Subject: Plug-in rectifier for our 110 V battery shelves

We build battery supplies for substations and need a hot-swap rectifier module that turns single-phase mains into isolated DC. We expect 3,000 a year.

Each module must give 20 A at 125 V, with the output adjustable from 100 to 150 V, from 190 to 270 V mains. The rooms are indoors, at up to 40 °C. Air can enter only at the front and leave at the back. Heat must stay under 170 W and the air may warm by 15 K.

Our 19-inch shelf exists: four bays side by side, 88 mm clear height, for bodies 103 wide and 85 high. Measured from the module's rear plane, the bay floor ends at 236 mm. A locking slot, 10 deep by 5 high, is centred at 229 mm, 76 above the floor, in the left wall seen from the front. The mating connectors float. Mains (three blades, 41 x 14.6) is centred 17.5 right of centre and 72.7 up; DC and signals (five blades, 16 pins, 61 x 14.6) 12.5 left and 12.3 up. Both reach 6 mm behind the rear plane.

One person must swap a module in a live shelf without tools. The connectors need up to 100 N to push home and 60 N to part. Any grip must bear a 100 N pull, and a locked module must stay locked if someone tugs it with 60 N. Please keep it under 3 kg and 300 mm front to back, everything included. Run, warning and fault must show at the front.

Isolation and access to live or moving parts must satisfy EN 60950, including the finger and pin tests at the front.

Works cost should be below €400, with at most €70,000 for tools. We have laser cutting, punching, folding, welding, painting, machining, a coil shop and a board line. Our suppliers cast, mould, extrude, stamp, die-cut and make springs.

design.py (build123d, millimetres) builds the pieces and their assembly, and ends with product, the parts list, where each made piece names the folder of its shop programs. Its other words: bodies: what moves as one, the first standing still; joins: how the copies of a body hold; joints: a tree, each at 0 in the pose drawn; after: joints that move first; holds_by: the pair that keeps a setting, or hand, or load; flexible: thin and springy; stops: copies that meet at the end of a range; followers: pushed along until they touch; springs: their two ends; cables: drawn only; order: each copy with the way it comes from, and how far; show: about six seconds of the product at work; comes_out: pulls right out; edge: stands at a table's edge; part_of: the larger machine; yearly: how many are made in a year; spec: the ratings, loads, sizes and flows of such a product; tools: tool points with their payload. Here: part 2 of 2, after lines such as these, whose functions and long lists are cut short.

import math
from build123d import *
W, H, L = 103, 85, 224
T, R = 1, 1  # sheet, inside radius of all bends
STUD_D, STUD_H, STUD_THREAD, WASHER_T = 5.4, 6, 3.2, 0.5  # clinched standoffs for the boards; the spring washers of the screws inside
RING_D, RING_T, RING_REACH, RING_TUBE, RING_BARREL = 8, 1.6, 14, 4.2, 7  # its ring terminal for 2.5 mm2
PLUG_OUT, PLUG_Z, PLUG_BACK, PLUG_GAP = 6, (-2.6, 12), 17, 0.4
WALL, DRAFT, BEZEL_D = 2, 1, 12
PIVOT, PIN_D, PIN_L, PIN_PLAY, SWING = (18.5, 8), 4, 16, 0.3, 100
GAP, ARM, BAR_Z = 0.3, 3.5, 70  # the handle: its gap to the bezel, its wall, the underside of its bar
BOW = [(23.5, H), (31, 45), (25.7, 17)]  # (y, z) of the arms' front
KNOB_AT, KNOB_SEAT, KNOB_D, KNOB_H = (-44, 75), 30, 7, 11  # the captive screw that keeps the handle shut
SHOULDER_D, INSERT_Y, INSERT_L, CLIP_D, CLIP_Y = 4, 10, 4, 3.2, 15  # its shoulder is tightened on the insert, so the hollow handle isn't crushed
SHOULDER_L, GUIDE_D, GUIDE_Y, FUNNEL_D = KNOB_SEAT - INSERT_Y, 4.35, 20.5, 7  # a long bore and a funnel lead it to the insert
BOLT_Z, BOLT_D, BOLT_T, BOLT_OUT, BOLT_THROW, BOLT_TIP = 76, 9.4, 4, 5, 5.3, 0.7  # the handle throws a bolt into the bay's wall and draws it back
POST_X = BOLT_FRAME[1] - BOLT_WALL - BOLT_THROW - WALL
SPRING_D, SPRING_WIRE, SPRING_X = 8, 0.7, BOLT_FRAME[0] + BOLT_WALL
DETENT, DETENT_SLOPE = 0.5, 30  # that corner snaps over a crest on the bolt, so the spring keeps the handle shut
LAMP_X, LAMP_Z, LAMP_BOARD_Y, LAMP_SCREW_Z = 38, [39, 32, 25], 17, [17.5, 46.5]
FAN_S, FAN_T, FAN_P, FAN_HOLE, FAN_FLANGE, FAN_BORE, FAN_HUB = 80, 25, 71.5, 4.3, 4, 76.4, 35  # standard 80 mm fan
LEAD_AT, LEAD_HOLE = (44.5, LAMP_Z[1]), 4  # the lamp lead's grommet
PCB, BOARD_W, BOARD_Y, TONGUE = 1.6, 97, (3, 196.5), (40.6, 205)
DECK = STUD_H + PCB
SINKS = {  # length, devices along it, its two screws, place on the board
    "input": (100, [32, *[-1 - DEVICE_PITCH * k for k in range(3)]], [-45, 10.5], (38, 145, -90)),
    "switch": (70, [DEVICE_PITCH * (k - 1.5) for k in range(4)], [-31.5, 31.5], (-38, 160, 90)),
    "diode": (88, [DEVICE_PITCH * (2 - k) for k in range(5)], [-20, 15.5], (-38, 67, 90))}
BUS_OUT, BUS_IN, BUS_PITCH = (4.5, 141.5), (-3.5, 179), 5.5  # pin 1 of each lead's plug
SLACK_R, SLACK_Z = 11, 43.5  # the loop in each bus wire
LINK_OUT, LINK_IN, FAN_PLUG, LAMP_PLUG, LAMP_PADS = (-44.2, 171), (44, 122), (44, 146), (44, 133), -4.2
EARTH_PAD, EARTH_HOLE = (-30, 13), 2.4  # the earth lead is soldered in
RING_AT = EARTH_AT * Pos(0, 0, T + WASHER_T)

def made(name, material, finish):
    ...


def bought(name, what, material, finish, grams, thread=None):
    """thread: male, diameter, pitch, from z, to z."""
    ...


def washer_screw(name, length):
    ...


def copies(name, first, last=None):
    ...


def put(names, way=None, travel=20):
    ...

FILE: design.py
def joined(names, to, how):
    return [[name, to, how] for name in names]


STEEL, GREY = "galvanised steel DX51D", "#dcddd6 plastic"
# Both connectors are fast to their boards; their mates in the shelf float
AC_UNIT = "right-angle blind-mate power connector, 3 blades 30 A 300 V, guide sockets"
DC_UNIT = "right-angle blind-mate power connector, 5 blades 30 A and 16 signal pins, guide sockets"
BARRIER_DIODE = "barrier diode TO-247 300 V 60 A, 0.7 V at 20 A"
FAN_UNIT = "axial fan 80 x 25, ball bearings, PWM, 12 V 6 W 67 CFM 150 Pa"

PX, NX, PY, NY, PZ, NZ = [1, 0, 0], [-1, 0, 0], [0, 1, 0], [0, -1, 0], [0, 0, 1], [0, 0, -1]
INPUT_DEVICES = ["Bridge rectifier-1", *copies("Transistor", 2), "Boost diode-1"]
OUTPUT_DIODES = [*copies("Output diode", 4), "Blocking diode-1"]
INPUT_LARGE = [*copies("Bus capacitor", 2), "Boost choke-1", "Filter choke-1"]
CONVERTER_LARGE = ["Output capacitor-1", "Output choke-1", "Transformer-1", "Resonant choke-1"]
AC_CONTACTS, DC_CONTACTS = ["AC earth blade-1", *copies("AC blade", 2)], ["DC earth blade-1", *copies("DC blade", 4), "Signal pins-1"]
LAMP_COPIES = ["Green lamp-1", "Yellow lamp-1", "Red lamp-1"]
UNDONE = 3240  # nine turns free the captive screw


def sink_group(kind, devices, screws, guide):
    return {"group": f"{kind} sink", "steps": [put(f"{kind} sink-1"), put(f"{kind} thermal pad-1", NX), put(devices, NX), put(screws, NX), put(f"Air guide-{guide}", PX)]}


def lead(d, colour, *points):
    """Silicone-insulated, for 600 V."""
    return {"d": d, "finish": f"{colour} rubber", "through": [["case", list(at), way] for at, way in points]}


def from_roof(x, y):
    return (-x, y, H - DECK - 4), NZ


def to_floor(x, y):
    return (x, y, DECK + 4), NZ


def bus_wire(colour, k):
    """1 mm2 for 7 A, between the air guides and the bus capacitors. Its loop lets it be plugged while the upper shell is lifted."""
    start, end = BUS_OUT[1] - k * BUS_PITCH, BUS_IN[1] - k * BUS_PITCH
    x, r, z = (0.5 - k) * 6 - BUS_OUT[0], SLACK_R, SLACK_Z  # the two loops pass on either side of the plug
    return lead(2.6, colour, from_roof(BUS_OUT[0], start), ((-BUS_OUT[0], start, z), NZ), ((x, start - r, z - r), NY), ((x, start - 2 * r, z), PZ),
                ((x, start - r, z + r), PY), ((x, end - r, z + r), PY), ((BUS_IN[0], end, z), NZ), to_floor(BUS_IN[0], end))


# The low-voltage leads keep to the far wall, across the case from the sinks and the bus wires; the link lead has a loop as they have
LINK_LEAD = lead(2.4, "grey", from_roof(*LINK_OUT), ((44, 162, 64), NY), ((44, 95, 64), NY), ((44, 86.5, 55.5), NZ), ((44, 95, 47), PY), ((43, 113, 47), PY),
                 ((43, LINK_IN[1], 38), NZ), to_floor(*LINK_IN))
LAMP_LEAD = lead(2.4, "grey", ((LAMP_X - LAMP_PADS, L + LAMP_BOARD_Y - PCB, LAMP_Z[1]), NY), *[((LEAD_AT[0], y, LEAD_AT[1]), NY) for y in (L + 2, L - FAN_T)],
                 ((46.5, 150, 35), NY), to_floor(*LAMP_PLUG))
FAN_LEAD = lead(2.6, "black", ((FAN_BORE / 2, L - T - FAN_T, H / 2), NY), ((42, 165, 36), NY), to_floor(*FAN_PLUG))
EARTH_LEAD = lead(3.4, "#9acd32", (tuple((RING_AT * Pos(RING_REACH, 0, RING_TUBE / 2)).position), PY), ((47, 39, 58), NZ), ((40, 25, 52), NY),
                  ((-EARTH_PAD[0], EARTH_PAD[1], H - DECK), PZ))  # green and yellow, 2.5 mm2

product = {
    "name": "Hot-swap rectifier module 110 V DC 20 A",
    "yearly": 3000,
    "pieces": {
        **made("Lower shell", STEEL, "zinc steel"), **made("Upper shell", STEEL, "zinc steel"),
        **made("Seam strip", STEEL, "zinc steel"), **made("Fan plate", STEEL, "zinc steel"),
        **made("Bezel", "PC-ABS V0", GREY), **made("Handle", "PC-ABS V0", GREY), **made("Latch bolt", "PA6-GF30", "black plastic"),
        **made("Latch spring", "stainless steel 304", "stainless steel"),
        **made("Top liner", "PC V0", "black plastic"), **made("Floor liner", "PC V0", "black plastic"), **made("Air guide", "PC V0", "black plastic"),
        **made("Input thermal pad", "silicone", "grey rubber"), **made("Switch thermal pad", "silicone", "grey rubber"), **made("Diode thermal pad", "silicone", "grey rubber"),
        **made("Input sink", "aluminium 6063-T6", "aluminium"), **made("Switch sink", "aluminium 6063-T6", "aluminium"), **made("Diode sink", "aluminium 6063-T6", "aluminium"),
        **made("Input board", "FR4", "green plastic"), **made("Converter board", "FR4", "green plastic"),
        **made("Control board", "FR4", "green plastic"), **made("Lamp board", "FR4", "green plastic"),
        **bought("AC connector", AC_UNIT, "PBT-GF30 V0", "black plastic", 9), **bought("AC blade", AC_UNIT, "copper", "gold", 2.3),
        **bought("AC earth blade", AC_UNIT, "copper", "gold", 2.4),
        **bought("DC connector", DC_UNIT, "PBT-GF30 V0", "black plastic", 13), **bought("DC blade", DC_UNIT, "copper", "gold", 2.3),
        **bought("DC earth blade", DC_UNIT, "copper", "gold", 2.4), **bought("Signal pins", DC_UNIT, "phosphor bronze", "gold", 1.2),
        **bought("Header", "right-angle pin header 2 x 14, 2.54", "brass", "black plastic", 2.5),
        **bought("Bridge rectifier", "bridge rectifier GBJ 25 A 800 V, loss 24 W", "epoxy", "black plastic", 7),
        **bought("Transistor", "MOSFET TO-247 600 V 31 A, 70 mOhm, 67 nC, loss 7 W", "epoxy", "black plastic", 6),
        **bought("Boost diode", "silicon carbide diode TO-247 650 V 20 A, loss 10 W", "epoxy", "black plastic", 6),
        **bought("Output diode", f"{BARRIER_DIODE}, loss 7 W", "epoxy", "black plastic", 6),
        **bought("Blocking diode", f"{BARRIER_DIODE}, loss 14 W", "epoxy", "black plastic", 6),
        **bought("Bus capacitor", "snap-in capacitor 560 uF 450 V 105 C, 35 x 45", "aluminium", "#4a2a28 plastic", 62),
        **bought("Output capacitor", "radial capacitor 330 uF 200 V 105 C, 18 x 35", "aluminium", "#4a2a28 plastic", 13),
        **bought("Output choke", "rod-core choke 3 uH 25 A, 13 x 25", "copper", "copper", 14),
        **bought("Boost choke", "toroidal choke 300 uH 16 A, 44 x 30", "copper", "copper", 170),
        **bought("Filter choke", "common-mode choke 2 x 2 mH 16 A", "copper", "copper", 50),
        **bought("Transformer", "ferrite transformer PQ50/35, 21:6 turns, gapped to 110 uH, reinforced insulation", "ferrite", "dark grey plastic", 260),
        **bought("Resonant choke", "litz-wire choke PQ32/20 22 uH 12 A", "ferrite", "dark grey plastic", 55),
        **bought("Fan frame", FAN_UNIT, "PBT-GF30 V0", "black plastic", 65), **bought("Fan rotor", FAN_UNIT, "PBT-GF30 V0", "black plastic", 45),
        **bought("Green lamp", "LED 3 mm green", "epoxy", "green plastic", 0.15), **bought("Yellow lamp", "LED 3 mm yellow", "epoxy", "yellow plastic", 0.15),
        **bought("Red lamp", "LED 3 mm red", "epoxy", "red plastic", 0.15),
        **bought("Rating label", "self-adhesive polyester label 81 x 63", "PET", "white plastic", 0.7),
        **bought("Code label", "self-adhesive polyester label 21.5 x 5", "PET", "white plastic", 0.02),
        **bought("Case screw", "countersunk screw M3 x 6, 120 degree head, cross recess", "steel", "zinc steel", 0.35, (True, 3, 0.5, -T, -6)),
        **bought("Fan screw", "countersunk fan screw 5 x 8, cross recess", "steel", "zinc steel", 1, (True, 5, -1.6, -T, -8)),
        **bought("Captive screw", "captive thumb screw M3, shoulder 4 x 20, knurled head 7, cross recess", "steel", "zinc steel", 5, (True, 3, 0.5, -SHOULDER_L, -SHOULDER_L - INSERT_L)),
        **bought("Standoff", "self-clinching standoff M3 x 6, blind, barrel 5.4", "steel", "zinc steel", 0.9, (False, 3, 0.5, STUD_H, STUD_H - STUD_THREAD)),
        **bought("Threaded spacer", "solder-on spacer M3, 6 x 5, tinned brass", "brass", "tin", 0.9, (False, 3, 0.5, 0, STUD_H - T)),
        **bought("Ring terminal", "bare ring terminal 2.5 mm2, M4", "copper, tinned", "tin", 1.2),
        **bought("Toothed washer", "toothed lock washer DIN 6798 M4", "spring steel", "zinc steel", 0.15),
        **bought("Pivot pin", "pin 4 x 16 with a straight knurl over half its length", "steel", "blackened steel", 1.6),
        **bought("Return pin", "pin 3 x 10 with a straight knurl at one end", "steel", "blackened steel", 0.55),
        "Grommet": {"bought": "rubber grommet for a 4 mm hole, 4 x 2.5, 1 mm panel", "material": "rubber", "finish": "black rubber", "grams": 0.1, "flexible": True},
        **washer_screw("Board screw", 5), **washer_screw("Long screw", 8), **washer_screw("Device screw", 10),
        "Bezel screw": {"bought": "TAPPING 2.9x9.5"}, "Lamp screw": {"bought": "TAPPING 2.2x6.5"}, "Connector nut": {"bought": "ISO4032 M3"},
        "Earth stud": {"bought": "STUD M4x10"}, "Earth nut": {"bought": "ISO4032 M4"}, "Insert": {"bought": "INSERT M3x4"}, "Retaining clip": {"bought": "DIN6799 3.2"}},
    "bodies": {"case": ["Lower shell-1"], "handle": ["Handle-1"], "screw": ["Captive screw-1", "Retaining clip-1"], "bolt": ["Latch bolt-1", "Return pin-1"], "rotor": ["Fan rotor-1"]},
    "joins": [*joined(copies("Seam strip", 2), "Upper shell-1", "weld"),
              # the standoffs are clinched: the sheet flows into their grooves
              *joined([*copies("Standoff", 5), "Earth stud-1"], "Upper shell-1", "press"), *joined(copies("Standoff", 6, 12), "Lower shell-1", "press"),
              *joined(["Top liner-1", "Rating label-1", "Code label-1"], "Upper shell-1", "glue"), ["Floor liner-1", "Lower shell-1", "glue"],
              *[[f"Air guide-{k}", f"{kind.capitalize()} sink-1", "glue"] for k, kind in enumerate(SINKS, 1)],
              *joined([*INPUT_DEVICES, *INPUT_LARGE, *AC_CONTACTS, "Threaded spacer-1"], "Input board-1", "solder"),
              *joined([*copies("Transistor", 3, 6), *OUTPUT_DIODES, *CONVERTER_LARGE, *DC_CONTACTS, "Header-1"], "Converter board-1", "solder"),
              *joined(INPUT_LARGE, "Input board-1", "glue"), *joined(CONVERTER_LARGE, "Converter board-1", "glue"),
              ["Header-1", "Control board-1", "solder"], *joined(LAMP_COPIES, "Lamp board-1", "solder"), ["Return pin-1", "Latch bolt-1", "press"],
              *joined([*copies("Pivot pin", 2), "Insert-1"], "Bezel-1", "press")],  # the pins hold by their knurls, and the knurled insert is set with heat

    "joints": [
        {"name": "handle", "type": "hinge", "on": "case", "moves": "handle", "at": [0, L + PIVOT[0], PIVOT[1]], "axis": NX, "range": [0, SWING],
         "after": {"screw": UNDONE}, "holds_by": ["Captive screw-1", "Insert-1"]},
        # its thread is the bezel's insert, which it leaves; it stays in the handle's plain hole and swings away with it
        {"name": "screw", "type": "screw", "on": "handle", "moves": "screw", "at": [KNOB_AT[0], L + KNOB_SEAT, KNOB_AT[1]], "axis": PY, "pitch": 0.5, "range": [0, UNDONE], "comes_out": True},
        {"name": "latch", "type": "slide", "on": "case", "moves": "bolt", "at": [W / 2, L + BOLT_D / 2, BOLT_Z], "axis": NX, "range": [-DETENT - 0.1, BOLT_THROW]},
        {"name": "fan", "type": "hinge", "on": "case", "moves": "rotor", "at": [0, L, H / 2], "axis": PY}],
    "stops": [{"joint": "handle", "at": 0, "between": ["Handle-1", "Bezel-1"]}, {"joint": "handle", "at": SWING, "between": ["Handle-1", "Bezel-1"]},
              {"joint": "latch", "at": BOLT_THROW, "between": ["Latch bolt-1", "Bezel-1"]}],
    "followers": [{"joint": "latch", "between": ["Latch bolt-1", "Handle-1"], "toward": 1}],
    "springs": [{"copy": "Latch spring-1", "from": ["bolt", [SPRING_X, L + GAP + BOLT_D / 2, BOLT_Z]], "to": ["case", [POST_X, L + GAP + BOLT_D / 2, BOLT_Z]]}],
    "cables": [bus_wire("red", 0), bus_wire("black", 1), LINK_LEAD, LAMP_LEAD, FAN_LEAD, EARTH_LEAD],
    "order": [
        put("Lower shell-1"), put(copies("Standoff", 6, 12), NZ), put("Floor liner-1", PZ, 60),
        sink_group("Switch", copies("Transistor", 3, 6), copies("Device screw", 5, 8), 2),
        sink_group("Diode", OUTPUT_DIODES, copies("Device screw", 9, 13), 3),
        {"group": "control", "steps": [put("Control board-1"), put("Header-1", NX)]},
        {"group": "converter", "steps": [put("Converter board-1"), put("@Diode sink", PZ, 45), put("@Switch sink", PZ, 45), put(copies("Long screw", 3, 6), NZ),
                                         put(["DC connector-1", *DC_CONTACTS], PZ), put(CONVERTER_LARGE, PZ, 45), put("@control", PZ, 45)]},
        put("@converter", PZ, 60), put(copies("Board screw", 5, 9) + copies("Long screw", 8, 9), PZ, 50),
        sink_group("Input", INPUT_DEVICES, copies("Device screw", 4), 1),
        {"group": "input", "steps": [put("Input board-1"), put("@Input sink", NZ), put(copies("Long screw", 2), PZ), put(["AC connector-1", *AC_CONTACTS], NZ),
                                     put("Long screw-10", NZ), put("Connector nut-1", PZ), put(INPUT_LARGE, NZ, 45), put("Threaded spacer-1", PZ)]},
        {"group": "upper", "steps": [put("Upper shell-1"), put(copies("Seam strip", 2), NZ), put(copies("Standoff", 5), PZ), put("Earth stud-1", PX),
                                     {"put": ["Top liner-1"], "path": [[0, 0, -STUD_H], [0, L, 0]]},
                                     {"put": ["@input"], "path": [[0, PLUG_OUT + T + GAP, 0], [0, 0, -STUD_H], [0, L, 0]]},
                                     put([*copies("Board screw", 4), "Long screw-7"], NZ, 80), put("Case screw-15", PZ),
                                     put("Toothed washer-1", NX, 12), put("Ring terminal-1", NX, 12), put("Earth nut-1", NX, 12)]},
        {"group": "handle", "steps": [put("Handle-1"), put("Captive screw-1", PY, 30), put("Retaining clip-1", NZ)]},
        {"group": "bolt", "steps": [put("Latch bolt-1"), put("Return pin-1", NZ)]},
        {"group": "lamps", "steps": [put("Lamp board-1"), put(LAMP_COPIES, PY)]},
        {"group": "fan", "steps": [put("Fan plate-1"), put("Grommet-1", PY), put(["Fan frame-1", "Fan rotor-1"], NY), put(copies("Fan screw", 4), PY)]},
        # the handle is pinned with its screw backed off, and the screw is tightened afterwards
        {"group": "front", "steps": [put("Bezel-1"), put("Insert-1", PY), put("@handle", PY, 35), put("Pivot pin-1", NX), put("Pivot pin-2", PX), put("@lamps", NY, 35), put(copies("Lamp screw", 2), NY, 30),
                                     {"put": ["@bolt"], "path": [[0.6, 0, 0], [0, -1.05, 0], [-5.7, -7.3, 0], [0, -20, 0]]},  # along its ramp, round the finger's head
                                     put("Latch spring-1", NY), put("@fan", NY), put(copies("Bezel screw", 4), NY, 40)]},
        put("@front", PY, 40), put("Case screw-6", NX), put("Case screw-13", PX),  # the leads are plugged in now, while the case is open
        {"put": ["@upper"], "path": [[0, -8, 0], [0, 0, H]]}, put([*copies("Case screw", 5), "Case screw-7"], NX), put([*copies("Case screw", 8, 12), "Case screw-14"], PX),
        put("Rating label-1", PZ), put("Code label-1", NY)],
    "show": [{"move": {"screw": UNDONE}, "seconds": 1}, {"move": {"handle": 90}, "seconds": 1.2}, {"move": {"handle": 0}, "seconds": 1.2},
             {"move": {"screw": 0}, "seconds": 0.8}, {"light": True, "seconds": 0.3}, {"move": {"fan": 2160}, "seconds": 2, "steady": True}],
    "part_of": "19-inch 2U rectifier shelf", "edge": [0, 1, L + BEZEL_D],  # the floor is the bay's, which the grille and the handle overhang
    "spec": {"size": [W, None, H], "grams": 2400, "volts": 230, "watts": 2500, "mates": [["Fan plate-1", "fan 80 seat"]],
             "swap": {"pull": PY, "grip": "Handle-1", "release": "handle", "tools": False, "undo": ["Captive screw-1"]},
             "air": {"in": PY, "watts": 145, "rise": 10}, "amps": {"AC blade-1": 15, "DC blade-1": 20},  # two blades share each DC pole, and either can carry it all
             "live": {**dict.fromkeys(copies("AC blade", 2), 230), **dict.fromkeys(copies("DC blade", 4), 156)},
             # 60 N parts the contacts, and may be tried before the handle is opened; the 100 N along the arms act on the open one
             "loads": [{"on": "Handle-1", "newtons": newtons, "way": way, "at": [0, L + BOW[0][0], (BAR_Z + H) / 2]} for newtons, way in ((100, PZ), (60, PY))]},
}
